**Background**
An integrator fits out survey vans for water utilities. Crews must decide which sewers need a detailed survey, and now have to send the full survey rig into every one. They need a small tethered crawler that carries a camera through the pipe for a quick first look. The van already has a battery box, a monitor and a cable drum that counts distance. About 30 crawlers a year are wanted.

**Goals**
- Drive through round pipes of 200 to 350 mm bore. In the smallest, only the running surfaces may touch the wall.
- Hold the lens within 10 mm of the pipe's axis in every bore. The crew knows the bore before it lowers the crawler.
- Show the whole wall in one picture, with a field of at least 170 degrees and its own light.
- Travel at 8 m/min or more, pull 60 N of tether drag, and let the operator steer out a lean.
- Let a crew change worn running parts beside the van with hand tools.

**Constraints**
- Length up to 520 mm, so that it can be set into the pipe from a 600 mm chamber; mass up to 10 kg.
- IP68: one hour under 2 m of sewage, with grit and rags.
- Supply 48 V (54.6 V charged), 75 W at the crawler, through 100 m of tether. The tether is 7.5 mm thick, with two 0.5 mm² cores to each pole, an RS-485 pair and a video coax.
- A stuck crawler is pulled back with 300 N. It is lowered and raised on a rope or hook with 160 N allowed.
- The maker is a small machine builder with machining, sheet metal, welding, printing and electronics benches. Suppliers nearby cast, forge, mould, cut gears, harden, plate and make circuit boards.

The designer's answer:

## What the pipe and the tether ask

I plan on 9.8 kg, or 96 N. In a 200 mm pipe the wheels stand on walls that slope, so the contact forces add up to 96 / cos 38.5° = 123 N. Pulling 60 N then needs a friction coefficient of 0.49. In a 350 mm pipe the forces add up to only 96 / cos 20.3° = 102 N, and the coefficient must be 0.59. Grip will limit the pull before the motors do.

The other loads are 300 N rearward on the tow point, 160 N upward on the lifting point, and 0.2 bar of water.

## Running gear for a round wall

| Option | Result |
|---|---|
| Tracks | Grit and rags get between belt and pulleys, and a thrown belt strands the crawler |
| Upright wheels | At the same track width, the 200 mm wall meets the tread 38° off square |
| Four wheels on the same wheelbase | Leaves 84 mm between the tyres of a side, where a step can catch the body |
| Eight wheels | Adds 82 mm: 545 mm long, over the limit |
| **Six wheels, canted 45°** | Tread within 6.5° of square in a 200 mm pipe; 2 mm between tyres |

The tyres are 80 mm in diameter and 27 mm wide, at 82 mm pitch. In the 200 mm bore the closest other piece, the edge of a side cover, clears the wall by 4.1 mm with unloaded tyres. A foam ring in each tyre limits its sag, which I estimate at 1 mm under 60 N.

## Two motors, six driven wheels

Steering out a lean needs each side driven on its own. A single motor can't do that, and six motors would need six sets of leads and drivers. I use one 24 V planetary gear motor to a side, with a gear train to its three axles.

The motors don't fit in the hull in line with the boards. Its well is 178 mm long; the two boards take 128 mm of that, and a motor with its shaft needs 105 mm. They lie in sealed pods behind the gear case.

A mitre pair turns each drive parallel to the axles. A 27-tooth pinion then drives 41-tooth gears of module 1. Two such gears stand 41 mm apart, so one idler exactly bridges the 82 mm between two axles.

- Speed: 60 rpm × 27/41 = 39.5 rpm, or 9.9 m/min.
- Torque needed per side: 30 N × 0.04 m = 1.2 N m.
- Torque available: 2.9 × 41/27 × 0.89 = 3.9 N m rated, 4.6 N m at the current limit.
- Pinion tooth at the limit: 3.4 N m / 13.5 mm = 252 N; 252 / (7 × 1 × 0.35) = 103 MPa, low for case-hardened steel, which endures some 300 MPa in reversed bending.
- Mitre tooth, at the middle of its 5 mm face: 3.4 N m / 10.7 mm = 318 N; 318 / (5 × 1.07 × 0.35) = 170 MPa. These are the most heavily loaded teeth, and their rating must be checked with the maker before they are ordered.
- Hub key, if one wheel takes the whole side: 920 N / (9 × 1.2 mm²) = 85 MPa. The gear key is shorter: 920 N / (5 × 1.2 mm²) = 153 MPa, under half of C45's yield of some 340 MPa.

Each axle runs in two 6900 bearings, in a boss that reaches into the hollow wheel. The tyre's middle is then only 7.5 mm outboard of the nearer bearing's middle.

## Keeping sewage out of six turning shafts

From the water inward, each axle has a grit shield with a 0.2 mm gap, a wiper, grease, and a pressure lip seal on a hardened 12 mm land. Six holes drain each wheel.

Lid and side covers close on 3 mm nitrile gaskets. Steel rings at the screws stop the squeeze at 2.3 mm, so it doesn't depend on the fitter's hand. The other joints between sealed bodies have O-rings. Hull and head each get a leak test valve.

## Putting the lens on the axis

The pipe's axis lies 79.5 mm above the crawler's flat-ground datum in a 200 mm bore, and 164.5 mm in a 350 mm bore. Arms 84 mm long, swinging from 10° below to 54° above their mounted setting, carry the lens from 79 to 166 mm. The head tilts back to level at both ends.

A motorised lift would add a drive and another sealed shaft. The bore is known beforehand, so the crew sets lift and tilt by hand. The head puts about 0.7 kg × 9.81 × 0.1 m = 0.7 N m on the lift. Disc springs press each arm on an acetal washer: 2 × 660 N × 0.15 × 10 mm = 2 N m, an estimate to be tested.

A pan-and-tilt camera shows the wall only piece by piece, and would need moving seals in the head as well. A fixed 190° fisheye behind a dome sees the wall at once, lit by two rings of 23 LEDs.

The head cable keeps a slack bow, for a 15 mm bend radius. A stop on the hull keeps the lowered head off the cable gland.

## Power, signals and the pull on the tether

Two cores to each pole give 2 × 100 m × 0.0175 / 1.0 mm² = 3.5 Ω. At 75 W between 41 and 42 V reaches the crawler. An isolated 18 to 75 V converter makes a steady 24 V and keeps motor current out of the video screen. Two motors at 1.1 A, camera and lamps take 57 W before conversion losses.

The tow eye sits at 52 mm, near axle height. There, 60 N of drag tips the crawler with 3.1 N m, against 96 N × 58 mm = 5.6 N m from its weight. At the socket's height of 93 mm the drag would give 5.6 N m as well, and leave the front wheels no load. A strain wire takes the pull, so the plug hangs slack.

## Pieces at thirty a year

Castings would need patterns for thirty sets, so the metal bodies are cut from stock.

| Pieces | Material | Process and what it asks |
|---|---|---|
| Hull, lid, side housings, gear case, rear plate, arms, head stop | Aluminium 6061-T6, anodised | Milled; pocket corners take a cutter's radius |
| Wheel caps, pods, head bodies, case plugs | Aluminium 6061-T6, anodised | Turned, then drilled or milled |
| Hubs | Stainless 316 | Turned, drilled, keyway broached |
| Axles | Stainless 420 | Turned, hardened, ground at seal and bearings |
| Gears, pinions | 16MnCr5 | Turned, hobbed, case-hardened |
| Idler pins, cross shafts | 16MnCr5 | Turned, case-hardened, ground |
| Lift and tilt pins, spacers, grit shields | Stainless 316 | Turned |
| Side covers | Stainless 316, 2.5 mm | Laser cut, one bend |
| Tray | Aluminium 5052-H32 | Laser cut, bent |
| Gaskets | Nitrile | Laser cut, no die |
| Tyres (180 a year) | Natural rubber | Compression moulded |
| Lamp window | Polycarbonate | Sealing lands machined to 3 mm from 4 mm sheet |
| Arm bushes, friction washers | Acetal | Turned; laser cut |

Motors, mitre gears, bearings, seals, converter, camera, dome, glands, connector and tow eye are bought.

## Building it and changing a wheel

Each side housing is built complete with axles, gears and cover, then dowelled and screwed to the hull. The gear case follows over its O-rings, then the rear plate with motors and pods. The tray goes in with its boards, and both drives are tried. Arms and head come next, then the lid and the leak test. Wheels go on last. One M4 screw holds each, so a crew can change it with a hex key; the screw's head then needs fresh sealant.

## Check against the brief

| Target | Verdict |
|---|---|
| 200 mm bore, running surfaces only | Met: 4.1 mm unloaded; about 3 mm loaded, to be tested |
| Lens within 10 mm of axis | Range met: 79 to 166 mm covers both ends. The friction's hold is to be tested, and the arms still need marks for the bores between |
| Field 170° | Met: 190°; the light is to be tested |
| 8 m/min | Met: 9.9 m/min |
| Pull 60 N | Drive met: 196 N rated; grip to be tested |
| Steering | Each side is driven separately; that this steers out a lean, against the sideways scrub of three tyres a side, isn't shown and must be tried in a 200 mm pipe |
| Wheel change by hand tools | Met: one screw. Wiper and lip seal are pressed in behind the wheel; a way to change them beside the van has yet to be worked out |
| 520 mm | Met: 463 mm at the longest setting |
| 10 kg | To be weighed: summed pieces 9.8 kg, which leaves 0.2 kg for leads, board parts and grease; if these weigh more, the hubs must lose metal |
| IP68, 2 m for an hour | To be tested |
| 75 W over 100 m | Close on estimate at rated motor load: 71 W if conversion is 80% efficient; with both motors at their 1.3 A limit it would pass 75 W: (2 × 1.3 × 24 + 4.4 for camera and lamps) / 0.8 = 83.5 W. So the controller also holds the two together to 2.2 A, their rated load, and stops both after 2 s at that limit, since neither would then reach its own stall cut-out; the boards' own draw isn't in these sums, so the draw is to be tested, and the 2.2 A lowered if it passes 75 W |
| 300 N retrieval | Met by calculation: 51 MPa in the plate's lug, which yields at 240 MPa; 300 N × 29 / 7.8 / 2 = 0.6 kN on each of the two nearest M4 screws, if the plate pries on the case 7.8 mm above them; even soft A2-50 countersunk screws bear 8.78 × 210 × 0.8 = 1.5 kN. The wire's grip on the tether is to be tested |
| 160 N lift | Met: at most 60 MPa in the lifting bridge, a quarter of its 240 MPa yield |

Trade-offs I accept, and points still open:
- The centre of gravity lies an estimated 8.5 mm below the axis of a 200 mm pipe, against 94 mm in a 350 mm one. With aluminium hubs it would be only 4.5 mm in the smaller. In the smallest pipe weight rights the crawler only slowly, and the operator must steer.
- At the lowest lift the head can look down only 11° before it meets its stop.
- Slime may take the grip below the 0.49 to 0.59 that the full pull needs, so the pull is to be tested on it; if it falls short, the tyres need a softer rubber or another tread. The six hubs, of 31 cm³ each, are stainless 316 for the sake of their weight. In aluminium they would be 6 × 31 × (8.0 − 2.7) = 990 g lighter, and a crawler of 8.8 kg, or 86 N, would need 60 × cos 38.5° / 86 = 0.55 and 60 × cos 20.3° / 86 = 0.65. The steel uses up nearly all the spare mass.
- The wheel caps stay aluminium, since steel ones would add 6 × 11.6 × (8.0 − 2.7) = 370 g and pass 10 kg. Where grit wears through their anodising they can corrode against the hubs, so the crew must look at them when it changes a wheel.
- The pin-outs of converter and motor drivers must be checked against their data sheets before boards are ordered.

design.py (build123d, millimetres) builds the pieces and their assembly, and ends with product, the parts list, where each made piece names the folder of its shop programs. Its other words: bodies: what moves as one, the first standing still; joins: how the copies of a body hold; joints: a tree, each at 0 in the pose drawn; stops: copies that meet at the end of a range; couples: gears, screws, belts and cables; rolls: how it runs on the floor; cables: drawn only; order: each copy with the way it comes from, and how far; show: about six seconds of the product at work; along: threaded on before the wire is fixed; yearly: how many are made in a year; spec: the ratings, loads, sizes and flows of such a product; drives: what moves each axis; tools: tool points with their payload. Part 1 of 3:

FILE: design.py
"""Sewer screening crawler: six wheels in a V, a fisheye camera on two arms. It faces -y, so +x is its left side."""

import functools
import math

from build123d import *


# ---------------------------------------------------------------- shop standards
PITCH = {2: 0.4, 3: 0.5, 4: 0.7, 5: 0.8, 6: 1, 12: 1.5}
CLEAR = {2: 2.4, 3: 3.4, 4: 4.5, 5: 5.5, 6: 6.6}
COUNTERBORE = {3: (6, 3.1), 4: (7.5, 4.2), 5: (9, 5.2)}  # diameter, depth
COUNTERSINK = {3: 6.72, 4: 8.96}  # ISO 10642
POINT = math.tan(math.radians(20))  # a 140 degree drill's cone, to its radius
EDGE, LEAD_IN = 0.5, 0.3  # broken edges, and the mouths of small fitted holes
CORD, GROOVE_W, GROOVE_H = 1.5, 2.1, 1.15  # metric O-rings and their face grooves
LOOP_CORD, LOOP_W, LOOP_H, LOOP_R = 2, 2.7, 1.5, 7  # the gear case's O-rings, their shaped grooves and the bends of these
GASKET_T, GASKET_GAP = 3, 2.3  # greased nitrile of 50 Shore A, as cut and as squeezed; a sheet 0.3 under size is still squeezed by 15%
GASKET_SINK = (GASKET_T - GASKET_GAP) / 2
GASKET_STOP, COVER_STOP = (4.3, 6.5, GASKET_GAP), (3.2, 5, GASKET_GAP)  # steel rings in the gaskets, on which the screws pull up
GASKET_HOLE, COVER_HOLE = (stop[1] - 0.4 for stop in (GASKET_STOP, COVER_STOP))  # the rubber stretches round them
DOWEL_D, DOWEL_L, DOWEL_GRIP, DOWEL_PLAY = 4, 12, 0.02, 0.02  # ISO 2338, reamed under where pressed and over where it slides
DOWEL_DEPTH = 6.5
DOWEL_SLOT = (5, 4.04)  # in the hull, for a side housing's front dowel; the rear one alone locates it lengthwise
SLIP, PRESS = 0.02, 0.03  # comes off a shaft that a hub slides onto, and is added to one that is pressed
SIDES = (1, -1)  # left, right

# ---------------------------------------------------------------- camera head: z runs forward from the lamp flange's face, y is up
LENS_Z = 93
HEAD_D, RING_BORE, RING_T, RING_PCD, RING_SCREWS = 100, 80, 5, 91, 8
PLATE_D, PLATE_BORE, PLATE_T, PLATE_FRONT, PLATE_PCD, PLATE_SCREWS = 69, 43, 6, 35, 60, 6
BARREL_FRONT = PLATE_FRONT - PLATE_T
BARREL_COLLAR, BARREL_NECK = 9, 58
BARREL_BORE, BARREL_ROOM, BARREL_FLOOR, BARREL_SPIGOT, BARREL_PCD, BARREL_PILOT = 44.5, 35, 3, 40, 31, 22
WIRE_BORE, BARREL_TAP, CAMERA_TAP = 18, 6, 4.2
DOME_D, DOME_WALL, DOME_RIM_D, DOME_RIM_T, DOME_SEAL = 40, 2.5, 54, 2, 49
SHIELD_D, SHIELD_T, SHIELD_GAP, LENS_RING_FOOT = 46.5, 1.5, 1, 1
SHIELD_FLOOR = BARREL_FRONT - SHIELD_GAP - LENS_RING_FOOT
LENS_RING_D, LENS_RING_BORE, LENS_RING_H, LENS_RING_ROUND = 34, 22.5, 8.5, 4.5
LENS_D, LENS_FRONT = 22, 43
CAMERA_SIZE, CAMERA_HOLES, CAMERA_Z = 32, 28, 13  # 32 mm board camera, M12 x 0.5 lens
WINDOW_D, WINDOW_T, OUTER_SEAL, INNER_SEAL = 85, 3, 80, 42
WINDOW_SHEET, WINDOW_PLAY = 4, 0.4  # the window's two lands are milled to size from thicker sheet
WINDOW_PANE = (BARREL_NECK + WINDOW_PLAY, RING_BORE - WINDOW_PLAY)
WINDOW_BORE, WINDOW_BACK = BARREL_SPIGOT + WINDOW_PLAY, -RING_T - WINDOW_T
HEAD_BACK = -19.5
CHANNEL_IN, CHANNEL_OUT, LAMP_SEAT, RELIEF_IN, RELIEF_FLOOR = 47, 78, -16, 60, -18.3
LAMP_BOARD = (48, 77.4)  # inside and outside
LAMPS, LAMP_ROWS = 23, (32.5, 36)  # LEDs to a row, radii of the rows
LAMP_SCREWS = [(27.5 * math.cos(math.radians(a)), 27.5 * math.sin(math.radians(a))) for a in (90 + k * 360 / LAMPS for k in (4, 12, 19))]
LAMP_PLUG, LAMP_PLUG_WAY = (0, 27.5), (12, 8)
BOARD_T = 1.6
COVER_T, CAN_D, CAN_RISE, CAN_WALL, CAN_BACK = 2.5, 50, 12, 3, -38.5
COVER_BACK, CAN_FLOOR = HEAD_BACK - COVER_T, CAN_BACK + 4
COVER_SCREWS = [(RING_PCD / 2 * math.cos(math.radians(a)), RING_PCD / 2 * math.sin(math.radians(a))) for a in (67.5, 112.5, 247.5, 292.5)]
GLAND_M, GLAND_H, GLAND_TAP, GLAND_DRILL = 12, 19, 7.5, 14.5  # EN 62444 gland, M12 x 1.5
GLAND_BOSS, GLAND_OFF, GLAND_SLOPE = (19, 17), 12, 40  # its axis stands off the cover by a ring spanner's radius
HEAD_GLAND = Plane((-5, -20, COVER_BACK - GLAND_OFF), Vector(0, 1).rotate(Axis.Z, -GLAND_SLOPE), Vector(1, 0).rotate(Axis.Z, -GLAND_SLOPE))
BOSS_BACK = COVER_BACK - GLAND_OFF - GLAND_BOSS[1] / 2
HEAD_VALVE, HEAD_PACK = (-4, 27), (-10, 8)  # leak test valve and desiccant
WRAP_D, WRAP_WALL, WRAP_PITCH, WRAP_GAP = 8.2, 1.6, 10, 0.9
WRAP_LOOP, WRAP_END = [(29, -45.5, -25.5), (47.5, -41, -26), (52.5, -12, -36.5)], (-0.2, 1, -0.3)  # led forward under the rim, away from the tyre
BLOCK_IN, BLOCK_EAR, BLOCK_OUT, BLOCK_H, BLOCK_FRONT, BLOCK_BACK = 39, 50.3, 58.2, 24, -9, -30
BLOCK_SCREWS = [(45, 7), (45, -7)]

# ---------------------------------------------------------------- arms: x runs back along the front leg from the tilt axis
TILT_Y, LIFT_Y, LIFT_Z = 17, 100, 107
ARM_IN, ARM_T, ARM_SLOPE, ARM_HALF, ARM_TIP, ARM_KNEE, ARM_END_R = 58.5, 12, 31, 9, -18.5, 54, 14
ARM_CROTCH, ARM_FILLET = (41.5, -11), 3.5
ARM_PIVOT = Vector(LIFT_Y - TILT_Y, LIFT_Z - LENS_Z).rotate(Axis.Z, -ARM_SLOPE)
SLIT, CLAMP_X, CLAMP_THROUGH = 1, -11.5, 18.5
TILT_PIN_D, TILT_PIN_FOOT, TILT_PIN_TAP, TILT_RECESS = 8, 7, 8.5, (16.5, 1.5)
LIFT_PIN_D, LIFT_PIN_HEAD, LIFT_SOCKET, BUSH_D, BUSH_FLANGE, LIFT_RECESS = 10, 2, 5, 12, 1, (22.5, 6.5)
DISC_SPRING, DISC_FREE, DISC_FITTED = (20, 10.2, 0.8), 1.35, 1  # DIN 2093 B 20, two to a pivot, 660 N as fitted
FRICTION_D, SHIM = 28, (10, 16, 0.5)  # DIN 988 shim
TILT_STOP, LIFT_STOP, TILT_STOP_R, LIFT_STOP_R = (4, 10), (5, 16), 7.5, 10  # ISO 8734 pins
STOP_OUT, STOP_PLAY, STOP_GROOVE = 2.5, 0.4, 2.8
TILT_RANGE, LIFT_RANGE = (-58, 25), (-10, 54)
HORN_X, HORN_T, HORN_TIP, HORN_R = -37, 10, (31.5, 60), 2  # the head stop, which keeps a lowered head off the hull's gland and its cable off the tyre
HORN_ROOT, HORN_KNEES, HORN_SCREW_Z, HORN_FOOT, HORN_TAP = (75, 104), (50, 42), (80, 98), 6, 7

# ---------------------------------------------------------------- side units: a runs down the slope from the axles, h out along them
CANT, AXLE_X, AXLE_Z = 45, 51.5, 47
AXLE_PITCH = 82
AXLES = [85 + k * AXLE_PITCH for k in range(3)]
HOUSE_FRONT, BODY_REAR, HOUSE_IN, HOUSE_OUT, HOUSE_H, FLOOR_H = 55, 276, 28.5, 27, 28, 7
BEVEL_A, BEVEL, NOSE_CUT = 12, 30, 11
SKIN_T, SKIN_INSET = 2.5, 0.5
COVER_SCREW_A, COVER_SCREW_RUN = -23.5, 13  # a row on the top and a row down the bevel
COVER_SCREW_Y = [AXLES[1] + k for k in (-99.5, -23, 23, 99.5)]  # the middle ones stand between two gears
OPENING_HALF, OPENING_LOBE = 92, 7.5  # of the cover gaskets, which keep a land of 5 mm all round
END_PLATE, END_PLATE_T, END_CENTRE, END_SCREWS, PORT_D, PORT_SEAL = (27, 26, 4), 4.5, (-13.5, 16), 18, 9, 11
FLANK_H, FLANK_WALL, FLANK_SEAL = 16, 6, 5
COVER_TAP, FLANK_TAP, END_TAP, WING_TAP, PORT_DEPTH = 6.2, 9.2, 5.4, 6, 17
FLANK_SCREW_Y = [y + k * AXLE_PITCH / 4 for y in AXLES[:2] for k in (1, 3)]
FLANK_DOWEL_Y = [AXLES[1] - 96, AXLES[1] + 96]
BOSS_D, BOSS_END, SHOULDER_D = 30, -23.5, 19
BEARING, SPACER_L = (10, 22, 6), 4  # 6900 bearings
SEAL, WIPER_W = (12, 22, 5), 3  # a pressure lip seal behind a wiper, with grease between them
CLIP_T, CLIP_GROOVE = 1, 23  # DIN 472 circlip for a 22 mm bore
GRIT_T, GRIT_RIM, GRIT_GAP, WIPER_SUNK = 2, 3.2, 0.2, 2.5
SEAL_SEAT = BOSS_END + WIPER_SUNK + WIPER_W + SEAL[2]
LOWER_BEARING = SEAL_SEAT + 1
UPPER_BEARING = LOWER_BEARING + BEARING[2] + SPACER_L
CLIP_H = UPPER_BEARING + BEARING[2]
MODULE, AXLE_TEETH, IDLER_TEETH, PINION_TEETH, BACKLASH, GEAR_ROOM = 1, 41, 41, 27, 0.08, 0.5
GEAR_H, GEAR_W, GEAR_HUB, HUB_FILLET = CLIP_H + SPACER_L, 7, (18, 2), 0.8
GEAR_KEY, AXLE_KEY, KEY_SEAT, KEY_TOP = (3, 3, 8), (3, 3, 12), 1.8, 1.4  # DIN 6885 keys; a side's 4.6 N m on one hub is 85 MPa
IDLER_BUSH = (8, 12, 8)  # ISO 2795 bush
PIN_D, PIN_DEPTH, PIN_HEAD, PIN_TAP = 8, 5, 13, 6  # idler pins and cross shafts bear at foot and head, and are drawn by a thread
IDLER_NECK, IDLER_TOP = FLOOR_H + IDLER_BUSH[2] + 0.3, 23.5
IDLER_CAP_T, IDLER_CAP_HUB, IDLER_CAP_PLAY = 3, 18, 0.06
SLOT_TOP, HOUSE_WINDOW, WINDOW_DEPTH, WINDOW_R = 16.5, (-22, 13), 8, 2.2
TYRE_R, TYRE_FACES, TYRE_ROUND, TYRE_WALL, BEAD_R, KNOB_H, KNOBS, KNOB_ARC = 40, (-30, -3), 6, 2.6, 26, 3, 20, 8
BEAD_STRETCH, BEAD_SEAT, BEAD_FLANGE = 1, 2, (30, 2)  # both beads are stretched on, and the cap clamps the outer one to a flange
KNOB_ROWS = [(-30, -24), (-22.3, -17.3), (-15.7, -10.7), (-9, -3)]
RIM_D, RIM_T, DRUM_D, DRUM_BORE, HUB_SEAT, HUB_END, HUB_BOSS = 70, 2.3, 54, 46, -24.5, -37.5, 18
HUB_PLAY, HUB_SEAL = 0.04, 16  # the hub's seat is greased, and shut by an O-ring in the grit shield and one round the boss
CAP_D, CAP_RIM, CAP_CONE, CAP_NOSE, CAP_END = 62, 2, -36.8, 23, -40.8
DRAINS, DRAIN_D, DRAIN_PCD = 6, 7, 38.6  # through hub and cap, at the drum's wall
CAP_PIN, CAP_PIN_HOLE, CAP_PIN_PCD = (3, 8), 3.1, 28  # ISO 2338; it keeps the drains of cap and hub in line
INSERT_D, INSERT_W = 70, 20

# ---------------------------------------------------------------- hull, lid and gear case share the product's datum
HULL_HALF, HULL_FRONT, HULL_BOTTOM, HULL_TOP = 56, 65, 73, 123
WELL, WELL_FLOOR = (34, 86, 264), 78  # half width, front, rear
BAY, LEDGE_Z, POCKET_R = (45, 108, 264), 95, 8.5
LID_Z, LID_T, LID_OVER, LID_R, LID_EDGE = HULL_TOP + GASKET_GAP, 7, 0.5, 2, 0.8
LID_SCREW_X, LID_SCREW_Y, LID_LAND = 51, [70.5 + k * 50 for k in range(5)], 11  # the gasket's land is as wide in front as along the sides
LID_SCREWS = [(s * LID_SCREW_X, y) for s in SIDES for y in LID_SCREW_Y] + [(0, LID_SCREW_Y[k]) for k in (0, -1)]  # one in the middle of each end
BRIDGE_Y, BRIDGE_W, BRIDGE_SCREW_X, RIB = 193, 12, 18.5, (20, 5)  # over the centre of gravity
BRIDGE = [(25, 0), (25, 4), (19, 9.5), (12, 12)]  # half of its outline
BRIDGE_ARCH = [(12, 0), (12, 4), (4, 6), (0, 8.5)]  # the notch centres a hook
DISH, DISH_DEPTH = (22, 44), 4  # in the lid under the arch, so that an 11 mm rope or hook passes
LID_POCKET, LID_BAND, LID_POCKET_REAR = 4, 26, 243  # the lid is hollowed from below
VALVE_AT = (18, 250)  # M5 leak test valve
LID_TAP, CASE_TAP, TRAY_TAP, BRIDGE_TAP, LIFT_TAP = 8.2, 8.2, 8, 7.5, 17.8
GLAND_SKEW, GLAND_WELL, HULL_GLAND_TAP, HULL_GLAND_DRILL = 45, 26, 9, 24  # the well is wide enough for a split gland spanner
HULL_GLAND = Plane((-11, 74, 92), *[way.rotate(Axis.Z, GLAND_SKEW) for way in (Vector(1, 0), Vector(0, -1))])  # it leads the cable aside, past the back of the head
CABLE_WAY_Z, CABLE_WAY_D = 95, 18
TRAY_T, TRAY_Y, TRAY_HALF, TRAY_PAN, TRAY_Z, POST_H, POST_D = 1.5, (117, 253), 44.3, 32.5, 83, 8, 4.2
TRAY_SCREWS = [(s * 40, y) for s in SIDES for y in (123, 247)]
BOARD_W, BOARD_INSET, CONTROL_L, CONTROL_Y, DRIVER_L, DRIVER_Y = 56, 4, 68, 152, 60, 221
BRICK, BRICK_HOLES = (36.8, 57.9, 12.7), (26.2, 47.2)  # DOSA quarter brick with M3 inserts, between the tray and the motor board
BRICK_PIN_ROW, BRICK_PIN_PITCH, BRICK_PINS = 25.4, 3.81, (1.3, 1.8)  # DOSA; the holes for its small pins and its two output pins
LINK_X, SIGNAL_X, PLUG_RISE, PLUG_INSET = -9, 11, 5, 5  # the control board's sockets
PLUG_X, SUPPLY_Y, MOTOR_PLUG_Y, LINK_Y = 23.5, 22, 1, -17  # the motor board's upright sockets, beside the converter
CASE_FRONT, CASE_REAR, CASE_WALL = BODY_REAR, 317, 3
CASE_TOP, CASE_SHOULDER, CASE_WING, CASE_KEEL = 119.5, (67.5, 112.5), (26, 19.5), 69
WIRING_ROOM, CASE_R = (14, 81, 106), 4.5  # half width, bottom and top; walls part it from the gears
CROSS_ROOM, CROSS_FLOOR, CROSS_ROOF, MITRE_ROOM = (-56.5, -23), 6, 22.1, 29
CASE_SLOT_END, CASE_WINDOW = 19.5, (-24, 15)
CROSS_A, CROSS_Y, MOTOR_H, CROSS_NECK, CROSS_TOP = -38, 295.5, 30, 39.7, 45.5
CASE_STEP = CROSS_Y + 7.7
CROSS_BUSH, THRUST_WASHER, PINION_BOSS = (8, 10, 12), (8.1, 16, 1), 20  # ISO 3547 wrapped bush
MITRE_MODULE, MITRE_TEETH, MITRE_FACE, MITRE_NOSE, MITRE_HUB, MITRE_BACK, SET_SCREW_AT = 1.25, 20, 5, 9.75, 16, 23, 18
PLUG_M, PLUG_HEAD, PLUG_THREAD, PLUG_NOSE, PLUG_SEAL, PLUG_SLOT = 16, (20.5, 3.5), 5.2, 7.3, 16, (2.5, 2)  # M16 x 1
PLUG_RELIEF = (14.6, 1.6)
CROSS_PLUG_H, IDLER_PLUG_H, SPOT_D = 53, 31, 21.5
REAR_Y, REAR_T = CASE_REAR, 5
MOTOR_Y = REAR_Y + REAR_T
MOTOR_D, MOTOR_GEAR, MOTOR_CAN, MOTOR_PILOT, MOTOR_PCD, MOTOR_TURN = 32, 39.5, 42, 18, 26, 22.5
MOTOR_SHAFT, MOTOR_SHOULDER, MOTOR_KEY = (8, 22), (10, 3), (3, 3, 12)  # DIN 6885 key
MOTOR_SHIM = (8, 14, 0.5)  # DIN 988; between shoulder and mitre, it sets the mesh
TIP_BEARING, TIP_BORE, TIP_RELIEF = (8, 14, 4), 13.985, (11.5, 1)  # MR148 bearing in an N7 seat, on the end of the motor's shaft
POD_D, POD_FLANGE, POD_L = 43, (48.6, 14), 89
POD_BORE, POD_COLLAR, POD_END, POD_PCD, POD_TAP, POD_SEAL = 37, (32.6, 11), 2.5, 37.2, 7.8, 42  # the screws stand inside the O-ring
LEAD_NOTCH, LEAD_R = (12.4, 6.4), 17.4  # the motor's leads pass the pod's collar
LEAD_HOLE, LEAD_HOLE_R, LEAD_ANGLE, LEAD_GROOVE, LEAD_END = 8, 15, 15, (4, 2), (8, 103)  # the hole passes their plug, and the case's face covers the groove
SOCKET_Z, SOCKET_M, SOCKET_PITCH, SOCKET_HOLE, NUT_SEAT = 93, 16, 1.5, 16.2, (26, 2)  # M16 x 1.5 panel thread
COUPLING, SOCKET_FLANGE, SOCKET_TAIL, SHROUD, SHROUD_KEY = (16, 0.75), 3, 15, (13.6, 8), 1.5  # IEC 61076-2-106: pins on the crawler, sleeves on the live tether
CONTACT, CONTACT_PCD, NUT_GAP = (1.5, 6.5), 7, 1.5
TETHER_D, TETHER_PLUG_L = 7.5, 52
EYE_Z, EYE_LUG = 52, 24  # M6 eye bolt at axle height, so that the tether's drag leaves the front wheels down
BOLT_Z = 107.5  # the upper row of screws and dowels between hull and gear case


# ================================================================ frames and hole patterns
def side_frame(s):
    return Location((s * AXLE_X, 0, AXLE_Z), (0, s * CANT, 0))


def on_side(s, a, y, h, turn=0):
    return side_frame(s) * Location((s * a, y, h), (0, 0, turn))


def slope(a, h, s=1):
    """x and z of a point in a side unit's cross section."""
    p = on_side(s, a, 0, h).position
    return p.X, p.Z


def both(half):
    """An outline from its left half."""
    return [*half, *[(-x, z) for x, z in reversed(half) if x]]


def across(y):
    """A cross section of the body: sketched in x and z, facing forward."""
    return Plane.XZ.offset(-y)


def facing(plane, points, down=False):
    """The mouths of holes at points of a plane."""
    return [Plane(plane.from_local_coords((u, v, 0)), plane.x_dir, -plane.z_dir if down else plane.z_dir) for u, v in points]


def level(z):
    return Plane.XY.offset(z)


def polar(pcd, count, start=90, centre=(0, 0)):
    return [(centre[0] + pcd / 2 * math.cos(t), centre[1] + pcd / 2 * math.sin(t)) for t in (math.radians(start + k * 360 / count) for k in range(count))]


def square(side, centre=(0, 0)):
    return [(centre[0] + u * side / 2, centre[1] + v * side / 2) for u in (-1, 1) for v in (-1, 1)]


def centres(teeth, other):
    return MODULE * (teeth + other) / 2


def rear_idler():
    """a and y of the idler that meshes with both the rear axle gear and the pinion."""
    reach, near, far = Vector(CROSS_A, CROSS_Y - AXLES[2]), centres(AXLE_TEETH, IDLER_TEETH), centres(IDLER_TEETH, PINION_TEETH)
    turn = math.acos((near**2 + reach.length**2 - far**2) / (2 * near * reach.length))
    p = (reach.normalized() * near).rotate(Axis.Z, -math.degrees(turn))
    return p.X, AXLES[2] + p.Y


IDLERS = [(0, AXLES[0] + AXLE_PITCH / 2), (0, AXLES[1] + AXLE_PITCH / 2), rear_idler()]
MOTORS = [slope(CROSS_A, MOTOR_H, s) for s in SIDES]
CASE_SCREWS = [(s * x, z) for s in SIDES for x, z in ((30, BOLT_Z), (9.5, 85.5))]
WING_SCREW, WING_SEAT = (-19, 21), CASE_FRONT + 5
CASE_DOWELS = [(s * 19, BOLT_Z) for s in SIDES]
REAR_DOWELS = [slope(1, 28, s) for s in SIDES]
REAR_SCREWS = [p for s in SIDES for p in ((s * 18, 114), (s * 14, 73.2), slope(-6, 33, s), slope(8, 24, s))]
MOTOR_SCREWS = [p for s, m in zip(SIDES, MOTORS) for p in polar(MOTOR_PCD, 4, 45 - s * MOTOR_TURN, m)]
POD_SCREWS = [p for m in MOTORS for p in polar(POD_PCD, 4, 45, m)]
LEAD_HOLES = [polar(2 * LEAD_HOLE_R, 1, 90 + s * (90 - LEAD_ANGLE), m)[0] for s, m in zip(SIDES, MOTORS)]
HORN_SCREWS = [(HORN_X + HORN_T / 2, z) for z in HORN_SCREW_Z]
DRAIN_HOLES, CAP_PIN_AT = polar(DRAIN_PCD, DRAINS, 0), polar(CAP_PIN_PCD, 1, 180 / DRAINS)
CONTACTS = [(0, 0), *polar(CONTACT_PCD, 7)]

# The corners of the gear case's seals. Each takes in every hole that leads inside; only the rear plate's screws, in blind holes, stand in the wet
HULL_LOOP = both([(13, 79.5), (36, 101), (36, 113.5)])
WING_LOOP = [(-25.7, 3.7), (18.3, 3.7), (18.3, 20), (9.6, 25), (-25.7, 25)]  # in a and h
REAR_LOOP = both([slope(-40.5, 3.3), slope(22.7, 3.3), slope(22.7, 19.3), slope(-0.8, 19.3), (64.6, 114), (26, 114), (21, 109)])


def bevel_face(s, lift=0):
    """The bevel of a side housing, from the edge where it leaves the top face."""
    return Plane(Location((s * BEVEL_A, 0, HOUSE_H), (0, s * BEVEL, 0))).offset(lift)


def cover_holes(s, lift=0):
    return facing(level(HOUSE_H + lift), [(s * COVER_SCREW_A, y) for y in COVER_SCREW_Y]) + facing(bevel_face(s, lift), [(s * COVER_SCREW_RUN, y) for y in COVER_SCREW_Y])


def flank_holes(s, ys, inward=0):
    """On the housing's inner face, looking at the hull."""
    return [Plane((-s * (HOUSE_IN + inward), y, FLANK_H), (0, 1, 0), (-s, 0, 0)) for y in ys]


def in_body(s, planes, down=False):
    """Planes of a side unit, as the hull and the gear case see them."""
    return [Plane(side_frame(s) * p.location * Location((0, 0, 0), (180 * down, 0, 0))) for p in planes]


def hull_side(s, out=0):
    """Sketched in y and z."""
    return Plane.YZ.offset(s * (HULL_HALF + out))


def plug_seats(s):
    return [Plane(on_side(s, CROSS_A, CROSS_Y, CROSS_PLUG_H)), Plane(on_side(s, *IDLERS[2], IDLER_PLUG_H))]


def corners(width, length):
    return [(u * width / 2, v * length / 2) for u in (-1, 1) for v in (-1, 1)]


CONTROL_HOLES, DRIVER_HOLES = corners(BOARD_W - 2 * BOARD_INSET, CONTROL_L - 2 * BOARD_INSET), corners(*BRICK_HOLES)
POSTS, BRICK_SCREWS = [(x, y + CONTROL_Y) for x, y in CONTROL_HOLES], [(x, y + DRIVER_Y) for x, y in DRIVER_HOLES]


# ================================================================ features
def profile(*points):
    """Half section of a turned piece from (radius, z); a third number chamfers that corner, a negative one rounds it."""
    with BuildSketch() as half:
        Polygon(*[p[:2] for p in points], align=None)
        for r, z, size in (p for p in points if len(p) > 2):
            corner = half.vertices().sort_by_distance((r, z, 0))[0]
            chamfer(corner, size) if size > 0 else fillet(corner, -size)
    return Plane.XZ * half.sketch


def cut(places, *points):
    """Cuts a round hole of that half section, from (radius, depth), at each mouth."""
    cutter = Solid.revolve(profile(*[(r, -depth) for r, depth in points]).face(), 360, Axis.Z)
    with Locations(*places):
        add(cutter, mode=Mode.SUBTRACT)


def bored(places, d, depth, above=0.0, lead=0.0):
    mouth = [(d / 2 + lead, 0), (d / 2, lead)] if lead else [(d / 2, -above)]
    cut(places, (0, -above), *mouth, (d / 2, depth), (0, depth))


def drilled(places, d, depth):
    cut(places, (0, 0), (d / 2, 0), (d / 2, depth), (0, depth + POINT * d / 2))


def reamed(places, d, depth, flat=False):
    pilot, deep = round(d - 0.2, 1) / 2, depth + 0.5
    cut(places, (0, 0), (d / 2 + LEAD_IN, 0), (d / 2, LEAD_IN), (d / 2, depth), (pilot, depth), (pilot, deep), (0, deep + (0 if flat else POINT * pilot)))


def drill_depth(m, depth):
    return depth + 2 * PITCH[m]


def tapped(places, m, depth):
    core, deep = (m - PITCH[m]) / 2, drill_depth(m, depth)
    cut(places, (0, 0), (m / 2, 0), (m / 2, depth), (core, depth), (core, deep), (0, deep + POINT * core))


def counterbored(places, m, through, depth=None, above=0.0):
    d, usual = COUNTERBORE[m]
    depth = usual if depth is None else depth
    cut(places, (0, -above), (d / 2, -above), (d / 2, depth), (CLEAR[m] / 2, depth), (CLEAR[m] / 2, through), (0, through))


def countersunk(places, m, through):
    cut(places, (0, 0), (COUNTERSINK[m] / 2, 0), (CLEAR[m] / 2, (COUNTERSINK[m] - CLEAR[m]) / 2), (CLEAR[m] / 2, through), (0, through))


def groove_radii(bore):
    inner = bore / 2 - 0.1
    return inner, inner + GROOVE_W


def seal_groove(places, bore):
    inner, outer = groove_radii(bore)
    cut(places, (inner, 0), (outer, 0), (outer, GROOVE_H), (inner, GROOVE_H))


def seal_loop(corners, grown=0.0):
    """What the middle line of a shaped groove encloses, or a line so far outside it."""
    with BuildSketch() as loop:
        Polygon(*corners, align=None)
        fillet(loop.vertices(), LOOP_R)
        if grown:
            offset(amount=grown)
    return loop.sketch


def loop_groove(y, corners):
    """In a face that looks to the rear."""
    extrude(across(y) * (seal_loop(corners, LOOP_W / 2) - seal_loop(corners, -LOOP_W / 2)), LOOP_H, (0, -1, 0), mode=Mode.SUBTRACT)


def seal_recess_d(bore):
    return bore + 2 * CORD + 0.2


def turned(*points):
    with BuildPart() as piece:
        revolve(profile(*points), Axis.Z)
    return piece.part


def ring(bore, outside, length, edge=0.0):
    c = (edge,) if edge else ()
    return turned((bore / 2, 0, *c), (outside / 2, 0, *c), (outside / 2, length, *c), (bore / 2, length, *c))


def spindle(foot, neck, top):
    """A fixed pin between those heights: its foot slides into a blind hole, and its head is pressed."""
    journal, head = (PIN_D - SLIP) / 2, (PIN_HEAD + PRESS) / 2
    with BuildPart() as pin:
        revolve(profile((0, foot), (journal, foot, 0.7), (journal, neck), (head, neck, LEAD_IN), (head, top, EDGE), (0, top)), Axis.Z)
        tapped([level(top)], 4, PIN_TAP)
    return pin.part


def keyway(bore, width, top, length):
    """Through a hub, on its +x side."""
    Box(bore / 2 + top, width, 4 * length, align=(Align.MIN, Align.CENTER, Align.CENTER), mode=Mode.SUBTRACT)


def key_outline(shaft, *keys):
    """The floors of a shaft's key seats, from each key's size and middle."""
    with BuildSketch(Plane.YZ.offset(shaft / 2 - KEY_SEAT)) as seats:
        for (width, _, length), middle in keys:
            with Locations((0, middle)):
                SlotOverall(length, width, rotation=90)
    return seats.sketch


def teeth(count):
    """Involute spur teeth of 20 degrees, the first on +x."""
    pitch, pressure = MODULE * count / 2, math.radians(20)
    base, root, tip = pitch * math.cos(pressure), pitch - 1.25 * MODULE, pitch + MODULE
    involute = lambda angle: math.tan(angle) - angle
    half = lambda r: (math.pi * MODULE / 2 - BACKLASH) / (2 * pitch) + involute(pressure) - involute(math.acos(min(base / r, 1)))
    at = lambda r, angle: (r * math.cos(angle), r * math.sin(angle))
    start, step, edges = pitch - 0.8 * MODULE, 2 * math.pi / count, []
    foot = step / 2 - 0.25 * MODULE / root
    for t in (k * step for k in range(count)):
        rise, fall = ([at(root, t + way * foot), *[at(r, t + way * half(r)) for r in (start, pitch, tip)]] for way in (-1, 1))
        edges += [Edge.make_line(*rise[:2]), Edge.make_three_point_arc(*rise[1:]), Edge.make_line(rise[3], fall[3]),
                  Edge.make_three_point_arc(*fall[:0:-1]), Edge.make_line(fall[1], fall[0]), Edge.make_line(fall[0], at(root, t + step - foot))]
    return Face(Wire(edges))


def tip_d(count):
    return MODULE * (count + 2)


# ================================================================ camera head
def make_front_plate():
    rebate = DOME_RIM_D / 2 + 0.15
    with BuildPart() as plate:
        revolve(profile((rebate, BARREL_FRONT), (PLATE_D / 2, BARREL_FRONT, EDGE), (PLATE_D / 2, PLATE_FRONT, EDGE), (PLATE_BORE / 2, PLATE_FRONT, EDGE),
                        (PLATE_BORE / 2, BARREL_FRONT + DOME_RIM_T), (rebate, BARREL_FRONT + DOME_RIM_T)), Axis.Z)
        counterbored(facing(level(PLATE_FRONT), polar(PLATE_PCD, PLATE_SCREWS)), 3, PLATE_T)
    return plate.part


def make_dome():
    outer, inner, middle = DOME_D / 2, DOME_D / 2 - DOME_WALL, BARREL_FRONT + DOME_RIM_T
    with BuildPart() as dome:
        with BuildSketch(Plane.XZ):
            with BuildLine():
                Polyline((inner, middle), (inner, BARREL_FRONT), (DOME_RIM_D / 2, BARREL_FRONT), (DOME_RIM_D / 2, middle), (outer, middle))
                CenterArc((0, middle), outer, 0, 90)
                Line((0, middle + outer), (0, middle + inner))
                CenterArc((0, middle), inner, 0, 90)
            make_face()
        revolve(axis=Axis.Z)
    return dome.part


def make_lens_ring():
    top, flange, seat = BARREL_FRONT + LENS_RING_H, SHIELD_D / 2 - 0.1, SHIELD_FLOOR + LENS_RING_FOOT
    return turned((LENS_RING_BORE / 2, SHIELD_FLOOR), (flange, SHIELD_FLOOR), (flange, seat), (LENS_RING_D / 2, seat), (LENS_RING_D / 2, top, -LENS_RING_ROUND), (LENS_RING_BORE / 2, top, 0.3))


def make_light_shield():  # the dome's rim presses it on the lens ring's flange
    return ring(LENS_RING_D + 0.2, SHIELD_D - 0.2, SHIELD_T)


def make_camera_barrel():
    collar, recess, pilot = BARREL_FRONT - BARREL_COLLAR, SHIELD_FLOOR, BARREL_PILOT / 2 - 0.03
    with BuildPart() as barrel:
        revolve(profile((WIRE_BORE / 2, WINDOW_BACK - 2), (pilot, WINDOW_BACK - 2, EDGE), (pilot, WINDOW_BACK), (BARREL_SPIGOT / 2, WINDOW_BACK, EDGE), (BARREL_SPIGOT / 2, -RING_T),
                        (BARREL_NECK / 2, -RING_T), (BARREL_NECK / 2, collar), (PLATE_D / 2, collar, EDGE), (PLATE_D / 2, BARREL_FRONT, EDGE), (SHIELD_D / 2, BARREL_FRONT),
                        (SHIELD_D / 2, recess), (BARREL_BORE / 2, recess), (BARREL_BORE / 2, CAMERA_Z), (BARREL_ROOM / 2, CAMERA_Z), (BARREL_ROOM / 2, BARREL_FLOOR),
                        (WIRE_BORE / 2, BARREL_FLOOR)), Axis.Z)
        seal_groove([level(BARREL_FRONT)], DOME_SEAL)
        seal_groove(facing(level(-RING_T), [(0, 0)], down=True), INNER_SEAL)
        tapped(facing(level(BARREL_FRONT), polar(PLATE_PCD, PLATE_SCREWS)), 3, BARREL_TAP)
        tapped(facing(level(CAMERA_Z), square(CAMERA_HOLES)), 2, CAMERA_TAP)
        tapped(facing(level(WINDOW_BACK), polar(BARREL_PCD, 4), down=True), 3, BARREL_TAP)
    return barrel.part


def make_flange_ring():
    with BuildPart() as flange:
        revolve(profile((RING_BORE / 2, -RING_T), (HEAD_D / 2, -RING_T, 0.3), (HEAD_D / 2, 0, EDGE), (RING_BORE / 2, 0, 0.3)), Axis.Z)
        counterbored(facing(Plane.XY, polar(RING_PCD, RING_SCREWS)), 3, RING_T)
    return flange.part


def make_light_window():
    bore, rim, (inner, outer) = WINDOW_BORE / 2, (WINDOW_D - WINDOW_PLAY) / 2, (d / 2 for d in WINDOW_PANE)
    return turned((bore, 0), (rim, 0), (rim, WINDOW_T), (outer, WINDOW_T), (outer, WINDOW_SHEET), (inner, WINDOW_SHEET), (inner, WINDOW_T), (bore, WINDOW_T))


def block_screws():
    return [(s * x, y) for s in SIDES for x, y in BLOCK_SCREWS]


def lamp_plug_way():
    with BuildSketch() as way:
        with Locations(LAMP_PLUG):
            RectangleRounded(*LAMP_PLUG_WAY, 2.2)
    return way.sketch


def make_head_housing():
    back, through = facing(level(HEAD_BACK), [(0, 0)], down=True), -RING_T - HEAD_BACK
    with BuildPart() as housing:
        revolve(profile((BARREL_PILOT / 2, HEAD_BACK), (HEAD_D / 2, HEAD_BACK, 0.3), (HEAD_D / 2, -RING_T, 0.3), (WINDOW_D / 2, -RING_T), (WINDOW_D / 2, WINDOW_BACK),
                        (BARREL_PILOT / 2, WINDOW_BACK, EDGE)), Axis.Z)
        seat, floor = WINDOW_BACK - LAMP_SEAT, WINDOW_BACK - RELIEF_FLOOR
        cut([level(WINDOW_BACK)], (CHANNEL_IN / 2, 0), (CHANNEL_OUT / 2, 0), (CHANNEL_OUT / 2, floor), (RELIEF_IN / 2, floor), (RELIEF_IN / 2, seat), (CHANNEL_IN / 2, seat))
        seal_groove([level(WINDOW_BACK), *back], OUTER_SEAL)
        extrude(level(HEAD_BACK) * lamp_plug_way(), LAMP_SEAT - HEAD_BACK, (0, 0, 1), mode=Mode.SUBTRACT)
        for points, d in ((polar(RING_PCD, RING_SCREWS) + COVER_SCREWS, 3), (block_screws(), 4), (LAMP_SCREWS, 2)):
            bored(facing(level(-RING_T), points), d, through)
        countersunk(facing(level(HEAD_BACK), polar(BARREL_PCD, 4), down=True), 3, through)
    return housing.part


GLAND_SEAT = Location((HEAD_GLAND.origin.X, HEAD_GLAND.origin.Y), -GLAND_SLOPE)  # on the head cover, with x out along the gland


def boss_outline():
    with BuildSketch() as boss:
        with Locations(GLAND_SEAT):
            Rectangle(*GLAND_BOSS, align=(Align.MAX, Align.CENTER))
    return boss.sketch


def can_outline():
    """The hump on the head cover, cut back to the gland's seat."""
    heel = boss_outline().vertices().sort_by(Axis.X)[0]
    with BuildSketch() as can:
        with Locations((0, CAN_RISE / 2)):
            SlotCenterToCenter(CAN_RISE, CAN_D, rotation=90)
        add(boss_outline())
        Polygon((heel.X, heel.Y), (0, 0), (-CAN_D / 2, 0), align=None)
        with Locations(GLAND_SEAT):
            Rectangle(HEAD_D, HEAD_D, align=(Align.MIN, Align.CENTER), mode=Mode.SUBTRACT)
    return can.sketch


def can_room():
    wall = GLAND_SEAT * Location((-GLAND_TAP, 0))
    with BuildSketch() as room:
        with Locations((0, CAN_RISE / 2)):
            SlotCenterToCenter(CAN_RISE, CAN_D - 2 * CAN_WALL, rotation=90)
        with Locations(wall):
            Rectangle(HEAD_D, HEAD_D, align=(Align.MIN, Align.CENTER), mode=Mode.SUBTRACT)
        fillet(room.vertices().group_by(Axis((0, 0, 0), HEAD_GLAND.z_dir))[-1], 6.5)
    return room.sketch


def make_head_cover():
    with BuildPart() as cover:
        revolve(profile((0, COVER_BACK), (HEAD_D / 2, COVER_BACK, EDGE), (HEAD_D / 2, HEAD_BACK), (0, HEAD_BACK)), Axis.Z)
        for back, outline in ((CAN_BACK, can_outline()), (BOSS_BACK, boss_outline())):
            extrude(level(back) * outline, COVER_BACK - back, (0, 0, 1))
        extrude(level(CAN_FLOOR) * can_room(), -CAN_BACK, (0, 0, 1), mode=Mode.SUBTRACT)
        countersunk(facing(level(COVER_BACK), COVER_SCREWS, down=True), 3, COVER_T)
        bored(facing(level(HEAD_BACK), block_screws()), CLEAR[4], COVER_T)
        bored(facing(level(CAN_FLOOR), [HEAD_VALVE]), 5, CAN_FLOOR - CAN_BACK)
        bored([HEAD_GLAND], GLAND_M, GLAND_TAP)
        drilled([HEAD_GLAND], GLAND_M - PITCH[GLAND_M], GLAND_DRILL)
    return cover.part


def make_trunnion_block():
    with BuildPart() as block:
        with BuildSketch(Plane.XZ):
            Polygon((BLOCK_IN, BLOCK_BACK), (BLOCK_OUT, BLOCK_BACK), (BLOCK_OUT, BLOCK_FRONT), (BLOCK_EAR, BLOCK_FRONT), (BLOCK_EAR, COVER_BACK), (BLOCK_IN, COVER_BACK), align=None)
        extrude(amount=BLOCK_H / 2, both=True)
        counterbored(facing(level(BLOCK_BACK), BLOCK_SCREWS, down=True), 4, COVER_BACK - BLOCK_BACK)
        outside = Plane.YZ.offset(BLOCK_OUT)
        bored(facing(outside, [(0, -TILT_Y)]), TILT_PIN_FOOT, BLOCK_OUT - BLOCK_EAR, lead=LEAD_IN)
        reamed(facing(outside, [(0, -TILT_Y - TILT_STOP_R)]), TILT_STOP[0] - DOWEL_GRIP, TILT_STOP_DEPTH)
    return block.part


TILT_PIN_L = ARM_IN + ARM_T - TILT_RECESS[1] + 0.1 - BLOCK_OUT


def make_tilt_pin():  # its foot is knurled
    foot, journal = TILT_PIN_FOOT / 2 + 0.015, TILT_PIN_D / 2 - 0.015
    with BuildPart() as pin:
        revolve(profile((0, -7.5), (foot, -7.5, EDGE), (foot, 0), (journal, 0), (journal, TILT_PIN_L, EDGE), (0, TILT_PIN_L)), Axis.Z)
        tapped([level(TILT_PIN_L)], 4, TILT_PIN_TAP)
    return pin.part


def make_light_board():
    with BuildPart() as board:
        with BuildSketch():
            Circle(LAMP_BOARD[1] / 2)
            Circle(LAMP_BOARD[0] / 2, mode=Mode.SUBTRACT)
            with Locations(*LAMP_SCREWS):
                Circle(1.1, mode=Mode.SUBTRACT)
        extrude(amount=BOARD_T)
    return board.part


def make_camera_board():
    with BuildPart() as camera:
        with BuildSketch():
            RectangleRounded(CAMERA_SIZE, CAMERA_SIZE, 2)
            with Locations(*square(CAMERA_HOLES)):
                Circle(1.1, mode=Mode.SUBTRACT)
        extrude(amount=BOARD_T)
        with Locations((0, 0, -2)):
            Box(11, 5, 4)  # four-way socket
        with GridLocations(1, 17, 1, 2):
            Box(10, 8, 1.2, align=(Align.CENTER, Align.CENTER, Align.MAX))  # signal processor and timing chip
    return camera.part


def make_fisheye_lens():
    front = LENS_FRONT - CAMERA_Z - BOARD_T
    with BuildPart() as lens:
        Box(17, 17, 5, align=(Align.CENTER, Align.CENTER, Align.MIN))  # holder over the CCD
        with BuildSketch(Plane.XZ):
            with BuildLine():
                Polyline((0, front), (0, 0), (7.5, 0), (7.5, 11), (6, 11), (6, 14), (LENS_D / 2, 17), (LENS_D / 2, front - 4.5), (9.5, front - 3.5), (8, front - 3.5))
                RadiusArc((8, front - 3.5), (0, front), -11)
            make_face()
        revolve(axis=Axis.Z)
    return lens.part


WRAP = Edge.make_spline([HEAD_GLAND.from_local_coords((0, 0, GLAND_H)), *WRAP_LOOP], [HEAD_GLAND.z_dir, Vector(WRAP_END).normalized()], scale=False)


def wrap_path(run):
    """Place and heading of the head cable, so far behind the gland's mouth."""
    return WRAP @ (run / WRAP.length), WRAP % (run / WRAP.length)


def make_spiral_wrap():
    sections, steps, radius = [], 12, (WRAP_D - WRAP_WALL) / 2
    for k in range(int((WRAP.length - WRAP_PITCH) / WRAP_PITCH * steps)):
        run = WRAP_PITCH * (0.55 + k / steps)
        place, heading = wrap_path(run)
        bend = (wrap_path(run + 1)[1] - wrap_path(run - 1)[1]) / 2
        radial = heading.cross(Vector(0, 0, 1)).normalized().rotate(Axis((0, 0, 0), heading), 360 * k / steps)
        width = (WRAP_PITCH - WRAP_GAP) * (1 - WRAP_D / 2 * radial.dot(bend)) - 0.5
        sections.append(Wire.make_rect(width, WRAP_WALL, Plane(place + radial * radius, heading, heading.cross(radial))))
    with BuildPart() as wrap:
        add(Solid.make_loft(sections))
    return wrap.part


# ================================================================ arms
def arm_outline():
    def tangent(point, way):
        reach = Vector(point) - ARM_PIVOT
        return ARM_PIVOT + (reach.normalized() * ARM_END_R).rotate(Axis.Z, way * math.degrees(math.acos(ARM_END_R / reach.length)))

    knee = (ARM_KNEE, ARM_HALF)
    top, under = tangent(knee, -1), tangent(ARM_CROTCH, 1)
    with BuildSketch() as arm:
        with BuildLine():
            Polyline(under, ARM_CROTCH, (ARM_TIP, -ARM_HALF), (ARM_TIP, ARM_HALF), knee, top)
            ThreePointArc(top, ARM_PIVOT + Vector(ARM_END_R, 0).rotate(Axis.Z, -ARM_SLOPE), under)
        make_face()
        fillet(arm.vertices().sort_by_distance((*ARM_CROTCH, 0))[0], ARM_FILLET)
    return arm.sketch


def stop_arcs():
    """Pin, centre, radius and the two end angles of each stop groove. A pin meets the groove's end after its play."""
    play = lambda r: math.degrees(STOP_PLAY / 2 / r)
    tilt = [-ARM_SLOPE - t + way * play(TILT_STOP_R) for t, way in zip(TILT_RANGE[::-1], (1, -1))]
    lift = [180 - ARM_SLOPE + t + way * play(LIFT_STOP_R) for t, way in zip(LIFT_RANGE, (1, -1))]
    return [(TILT_STOP[0], (0, 0), TILT_STOP_R, *tilt), (LIFT_STOP[0], (ARM_PIVOT.X, ARM_PIVOT.Y), LIFT_STOP_R, *lift)]


def stop_grooves():
    with BuildSketch() as grooves:
        for pin, centre, r, first, last in stop_arcs():
            with BuildLine(mode=Mode.PRIVATE) as way:
                CenterArc(centre, r, first, last - first)
            SlotArc(way.edge(), pin + STOP_PLAY)
    return grooves.sketch


def clamp_mouth(s):
    return Plane((CLAMP_X, ARM_HALF, s * ARM_T / 2), (1, 0, 0), (0, 1, 0))


def make_left_arm():
    with BuildPart() as arm:
        extrude(arm_outline(), ARM_T, (0, 0, 1))
        for eye, d, recess in (((0, 0), TILT_PIN_D, TILT_RECESS), ((ARM_PIVOT.X, ARM_PIVOT.Y), BUSH_D, LIFT_RECESS)):
            bored(facing(Plane.XY, [eye], down=True), d, ARM_T, lead=LEAD_IN)
            bored(facing(level(ARM_T), [eye]), *recess)
        extrude(stop_grooves(), STOP_GROOVE, (0, 0, 1), mode=Mode.SUBTRACT)
        bored([clamp_mouth(1)], 5, CLAMP_THROUGH)
        counterbored([clamp_mouth(1)], 5, ARM_HALF)
        Box(-ARM_TIP, SLIT, ARM_T, align=(Align.MAX, Align.CENTER, Align.MIN), mode=Mode.SUBTRACT)
    return arm.part


def make_right_arm():
    return mirror(make_left_arm(), Plane.XY)


def make_arm_bush():
    bore, outside, length = LIFT_PIN_D / 2, BUSH_D / 2 + 0.03, ARM_T - LIFT_RECESS[1] - 0.3
    return turned((bore, -length), (outside, -length, 0.3), (outside, 0), (SHIM[1] / 2, 0), (SHIM[1] / 2, BUSH_FLANGE), (bore, BUSH_FLANGE, 0.3))


BUSH_SEAT = ARM_IN + ARM_T - LIFT_RECESS[1]
DISC_MIDDLE = BUSH_SEAT + BUSH_FLANGE + SHIM[2] + DISC_FITTED
LIFT_PIN_SEAT = DISC_MIDDLE + DISC_FITTED
LIFT_PIN_L = LIFT_PIN_SEAT - HULL_HALF + LIFT_SOCKET  # its screw locks it on the socket's floor, and the springs squeeze the arm


def make_lift_pin():
    bore, shank, head = CLEAR[5] / 2, LIFT_PIN_D / 2 - 0.04, LIFT_RECESS[0] / 2 - 0.5
    return turned((bore, -LIFT_PIN_L), (shank, -LIFT_PIN_L, EDGE), (shank, 0), (head, 0), (head, LIFT_PIN_HEAD, EDGE), (bore, LIFT_PIN_HEAD))


FRICTION_T = ARM_IN - HULL_HALF


def make_friction_washer():
    with BuildPart() as washer:
        with BuildSketch():
            Circle(FRICTION_D / 2)
            Circle(LIFT_PIN_D / 2 + 0.1, mode=Mode.SUBTRACT)
            with Locations((-LIFT_STOP_R, 0)):
                Circle(LIFT_STOP[0] / 2 + 0.1, mode=Mode.SUBTRACT)
        extrude(amount=FRICTION_T)
    return washer.part


def horn_outline():
    """In y and z. The head cover meets its tip at the lowest lifts, and its ramp up to 35 degrees."""
    (low, high), (under, over) = HORN_ROOT, HORN_KNEES
    with BuildSketch() as horn:
        with Locations(HORN_TIP):
            Circle(HORN_R)
        Polygon((HULL_FRONT, low), (HULL_FRONT, high), (over, high), *polar(2 * HORN_R, 1, 165, HORN_TIP), *polar(2 * HORN_R, 1, -50, HORN_TIP), (under, low), align=None)
        fillet(horn.vertices().sort_by_distance((under, low, 0))[0], POCKET_R)
    return horn.sketch

def make_head_stop():
    with BuildPart() as horn:
        extrude(Plane.YZ.offset(HORN_X) * horn_outline(), HORN_T, (1, 0, 0))
        counterbored(facing(across(HULL_FRONT - HORN_FOOT), HORN_SCREWS), 3, HORN_FOOT, 0, above=HULL_FRONT - HORN_TIP[0])
    return horn.part


# ================================================================ side units
BEVEL_RUN = (HOUSE_OUT - BEVEL_A) / math.cos(math.radians(BEVEL))
ROOM_R = tip_d(IDLER_TEETH) / 2 + GEAR_ROOM


def house_plan(s=1):
    return [(s * a, y) for a, y in ((-HOUSE_IN, HOUSE_FRONT), (BEVEL_A, HOUSE_FRONT), (HOUSE_OUT, HOUSE_FRONT + NOSE_CUT), (HOUSE_OUT, BODY_REAR), (-HOUSE_IN, BODY_REAR))]


def gear_room():
    with BuildSketch() as room:
        with Locations(*[(0, y) for y in AXLES], *IDLERS[:2]):
            Circle(ROOM_R)
        fillet([v for v in room.vertices() if abs(v.X) < 15], 2)
    return room.sketch


def window_outline(span, s=1):
    """The rear idler's way, in a and h."""
    with BuildSketch() as window:
        with Locations((s * sum(span) / 2, (FLOOR_H + SLOT_TOP) / 2)):
            RectangleRounded(span[1] - span[0], SLOT_TOP - FLOOR_H, WINDOW_R)
    return window.sketch


def make_left_housing():
    r, ends = BEARING[1] / 2, facing(level(FLOOR_H), [(0, y) for y in AXLES])
    down = lambda h: FLOOR_H - h
    with BuildPart() as housing:
        with BuildSketch():
            Polygon(*house_plan(), align=None)
        extrude(amount=HOUSE_H)
        split(bisect_by=bevel_face(1), keep=Keep.BOTTOM)
        with BuildSketch():
            with Locations(*[(0, y) for y in AXLES]):
                Circle(BOSS_D / 2)
        extrude(amount=BOSS_END)
        extrude(level(FLOOR_H) * gear_room(), HOUSE_H, (0, 0, 1), mode=Mode.SUBTRACT)
        cut(ends, (0, 0), (r + EDGE, 0), (r, EDGE), (r, down(CLIP_H + CLIP_T + 0.1)), (CLIP_GROOVE / 2, down(CLIP_H + CLIP_T + 0.1)), (CLIP_GROOVE / 2, down(CLIP_H)), (r, down(CLIP_H)),
            (r, down(LOWER_BEARING)), (SHOULDER_D / 2, down(LOWER_BEARING)), (SHOULDER_D / 2, down(SEAL_SEAT)), (r, down(SEAL_SEAT)),
            (r, down(BOSS_END + EDGE)), (r + EDGE, down(BOSS_END)), (0, down(BOSS_END)))
        reamed(facing(level(FLOOR_H), IDLERS[:2]), PIN_D, PIN_DEPTH, flat=True)
        tapped(cover_holes(1), 3, COVER_TAP)
        tapped(flank_holes(1, FLANK_SCREW_Y), 4, FLANK_TAP)
        bored(flank_holes(1, FLANK_SCREW_Y), seal_recess_d(FLANK_SEAL), GROOVE_H)
        reamed(flank_holes(1, FLANK_DOWEL_Y), DOWEL_D - DOWEL_GRIP, DOWEL_DEPTH)
        tapped(facing(across(HOUSE_FRONT), square(END_SCREWS, END_CENTRE)), 3, END_TAP)
        drilled(facing(across(HOUSE_FRONT), [END_CENTRE]), PORT_D, PORT_DEPTH)
        extrude(across(BODY_REAR) * window_outline(HOUSE_WINDOW), WINDOW_DEPTH, (0, -1, 0), mode=Mode.SUBTRACT)
        tapped(facing(across(BODY_REAR), [WING_SCREW], down=True), 3, WING_TAP)
        loop_groove(BODY_REAR, WING_LOOP)
    return housing.part


def make_right_housing():
    return mirror(make_left_housing(), Plane.YZ)


def skin(lift, thickness, radius, hole):
    """A sheet that follows a housing's top and bevel, so far above them, bent on that inner radius."""
    start, bend = SKIN_INSET - HOUSE_IN, math.tan(math.radians(BEVEL / 2))

    def face(up):
        end = bevel_face(1, up).from_local_coords((BEVEL_RUN - SKIN_INSET, 0, 0))
        return [(start, HOUSE_H + up), (BEVEL_A + up * bend, HOUSE_H + up), (end.X, end.Z)]

    under, over = face(lift), face(lift + thickness)
    with BuildPart() as sheet:
        with BuildSketch(across(BODY_REAR)) as section:
            Polygon(*under, *over[::-1], align=None)
            for corner, r in ((under[1], radius), (over[1], radius + thickness)):
                fillet(section.vertices().sort_by_distance((*corner, 0))[0], r)
        extrude(amount=BODY_REAR - HOUSE_FRONT, dir=(0, -1, 0))
        with BuildSketch(bevel_face(1, -1)):
            Polygon(*skin_nose(), (BEVEL_RUN, HOUSE_FRONT), align=None)
        extrude(amount=lift + thickness + 2, dir=bevel_face(1).z_dir, mode=Mode.SUBTRACT)
        bored(cover_holes(1, lift + thickness), hole, thickness)
    return sheet.part


def skin_nose():
    """The cut front corner of cover and gasket, along the bevel and y."""
    return [(0.5, HOUSE_FRONT), (BEVEL_RUN, HOUSE_FRONT + NOSE_CUT)]


COVER_BEND, GASKET_BEND = 2.7, GASKET_T
OPENING_RUN = (ROOM_R - BEVEL_A) / math.cos(math.radians(BEVEL))


def make_left_cover():
    return skin(GASKET_GAP, SKIN_T, COVER_BEND, CLEAR[3])


def make_right_cover():
    return mirror(make_left_cover(), Plane.YZ)


def gasket_opening(start, end, rows):
    """Between two lines along the housing, with a lobe round each middle screw of those rows."""
    with BuildSketch() as opening:
        with Locations(((start + end) / 2, AXLES[1])):
            Rectangle(abs(end - start), 2 * OPENING_HALF)
        with Locations(*[(row, y) for row in rows for y in COVER_SCREW_Y[1:-1]]):
            Circle(OPENING_LOBE, mode=Mode.SUBTRACT)
    return opening.sketch


def make_left_cover_gasket():
    with BuildPart() as gasket:
        add(skin(-GASKET_SINK, GASKET_T, GASKET_BEND, COVER_HOLE))
        for face, opening in ((level(HOUSE_H), gasket_opening(-ROOM_R, BEVEL_A + 2, [COVER_SCREW_A])), (bevel_face(1), gasket_opening(0, OPENING_RUN, [COVER_SCREW_RUN]))):
            extrude(face * opening, 2 * GASKET_T, both=True, mode=Mode.SUBTRACT)
    return gasket.part


def make_right_cover_gasket():
    return mirror(make_left_cover_gasket(), Plane.YZ)


def make_gasket_stop():
    return ring(*GASKET_STOP)


def make_cover_stop():
    return ring(*COVER_STOP)


def make_end_plate():
    with BuildPart() as plate:
        with BuildSketch():
            RectangleRounded(*END_PLATE)
        extrude(amount=END_PLATE_T)
        chamfer(plate.faces().sort_by(Axis.Z)[-1].edges(), 0.4)
        counterbored(facing(level(END_PLATE_T), square(END_SCREWS)), 3, END_PLATE_T)
        bored(facing(Plane.XY, [(0, 0)], down=True), seal_recess_d(PORT_SEAL), GROOVE_H)
    return plate.part


GEAR_TOP = GEAR_H + GEAR_W + GEAR_HUB[1]
AXLE_ENDS = (HUB_END + 0.2, GEAR_TOP - 0.2)  # short of hub and gear, so that the end screws clamp them
AXLE_KEY_AT, GEAR_KEY_AT = HUB_SEAT - AXLE_KEY[2] / 2 - 0.1, GEAR_H + GEAR_KEY[2] / 2 + 0.1
AXLE_D, AXLE_LAND, AXLE_STEP, AXLE_TAP = BEARING[0], HUB_SEAT + GRIT_T, CLIP_H + 1, 10


def axle_key_seats():
    return key_outline(AXLE_D, (AXLE_KEY, AXLE_KEY_AT), (GEAR_KEY, GEAR_KEY_AT))


def make_axle():
    (low, high), r, hub, gear, land = AXLE_ENDS, AXLE_D / 2, (AXLE_D - HUB_PLAY) / 2, (AXLE_D - SLIP) / 2, SEAL[0] / 2
    with BuildPart() as axle:
        revolve(profile((0, low), (hub, low, 0.3), (hub, AXLE_LAND), (land, AXLE_LAND, EDGE), (land, LOWER_BEARING, 0.4), (r, LOWER_BEARING), (r, AXLE_STEP), (gear, AXLE_STEP),
                        (gear, high, 0.3), (0, high)), Axis.Z)
        extrude(axle_key_seats(), KEY_SEAT, mode=Mode.SUBTRACT)
        tapped([level(high), *facing(level(low), [(0, 0)], down=True)], 4, AXLE_TAP)
    return axle.part


def make_axle_gear():
    top = GEAR_W + GEAR_HUB[1]
    with BuildPart() as gear:
        extrude(teeth(AXLE_TEETH), GEAR_W, (0, 0, 1))
        revolve(profile((0, 0), (GEAR_HUB[0], 0), (GEAR_HUB[0], GEAR_W), (GEAR_HUB[0] / 2, GEAR_W, -HUB_FILLET), (GEAR_HUB[0] / 2, top), (0, top)), Axis.Z)
        bored(facing(Plane.XY, [(0, 0)], down=True), AXLE_D, top, lead=LEAD_IN)
        keyway(AXLE_D, GEAR_KEY[0], KEY_TOP, GEAR_W)
    return gear.part


def make_idler_gear():
    with BuildPart() as gear:
        extrude(teeth(IDLER_TEETH), GEAR_W, (0, 0, 1))
        bored([level(GEAR_W)], IDLER_BUSH[1], GEAR_W, lead=EDGE)
    return gear.part


IDLER_END = FLOOR_H - PIN_DEPTH - 0.5


def make_idler_pin():
    return spindle(IDLER_END, IDLER_NECK, IDLER_TOP)


IDLER_CAP_ENDS = (IDLER_NECK + 0.5, HOUSE_H + GASKET_GAP - 0.3)
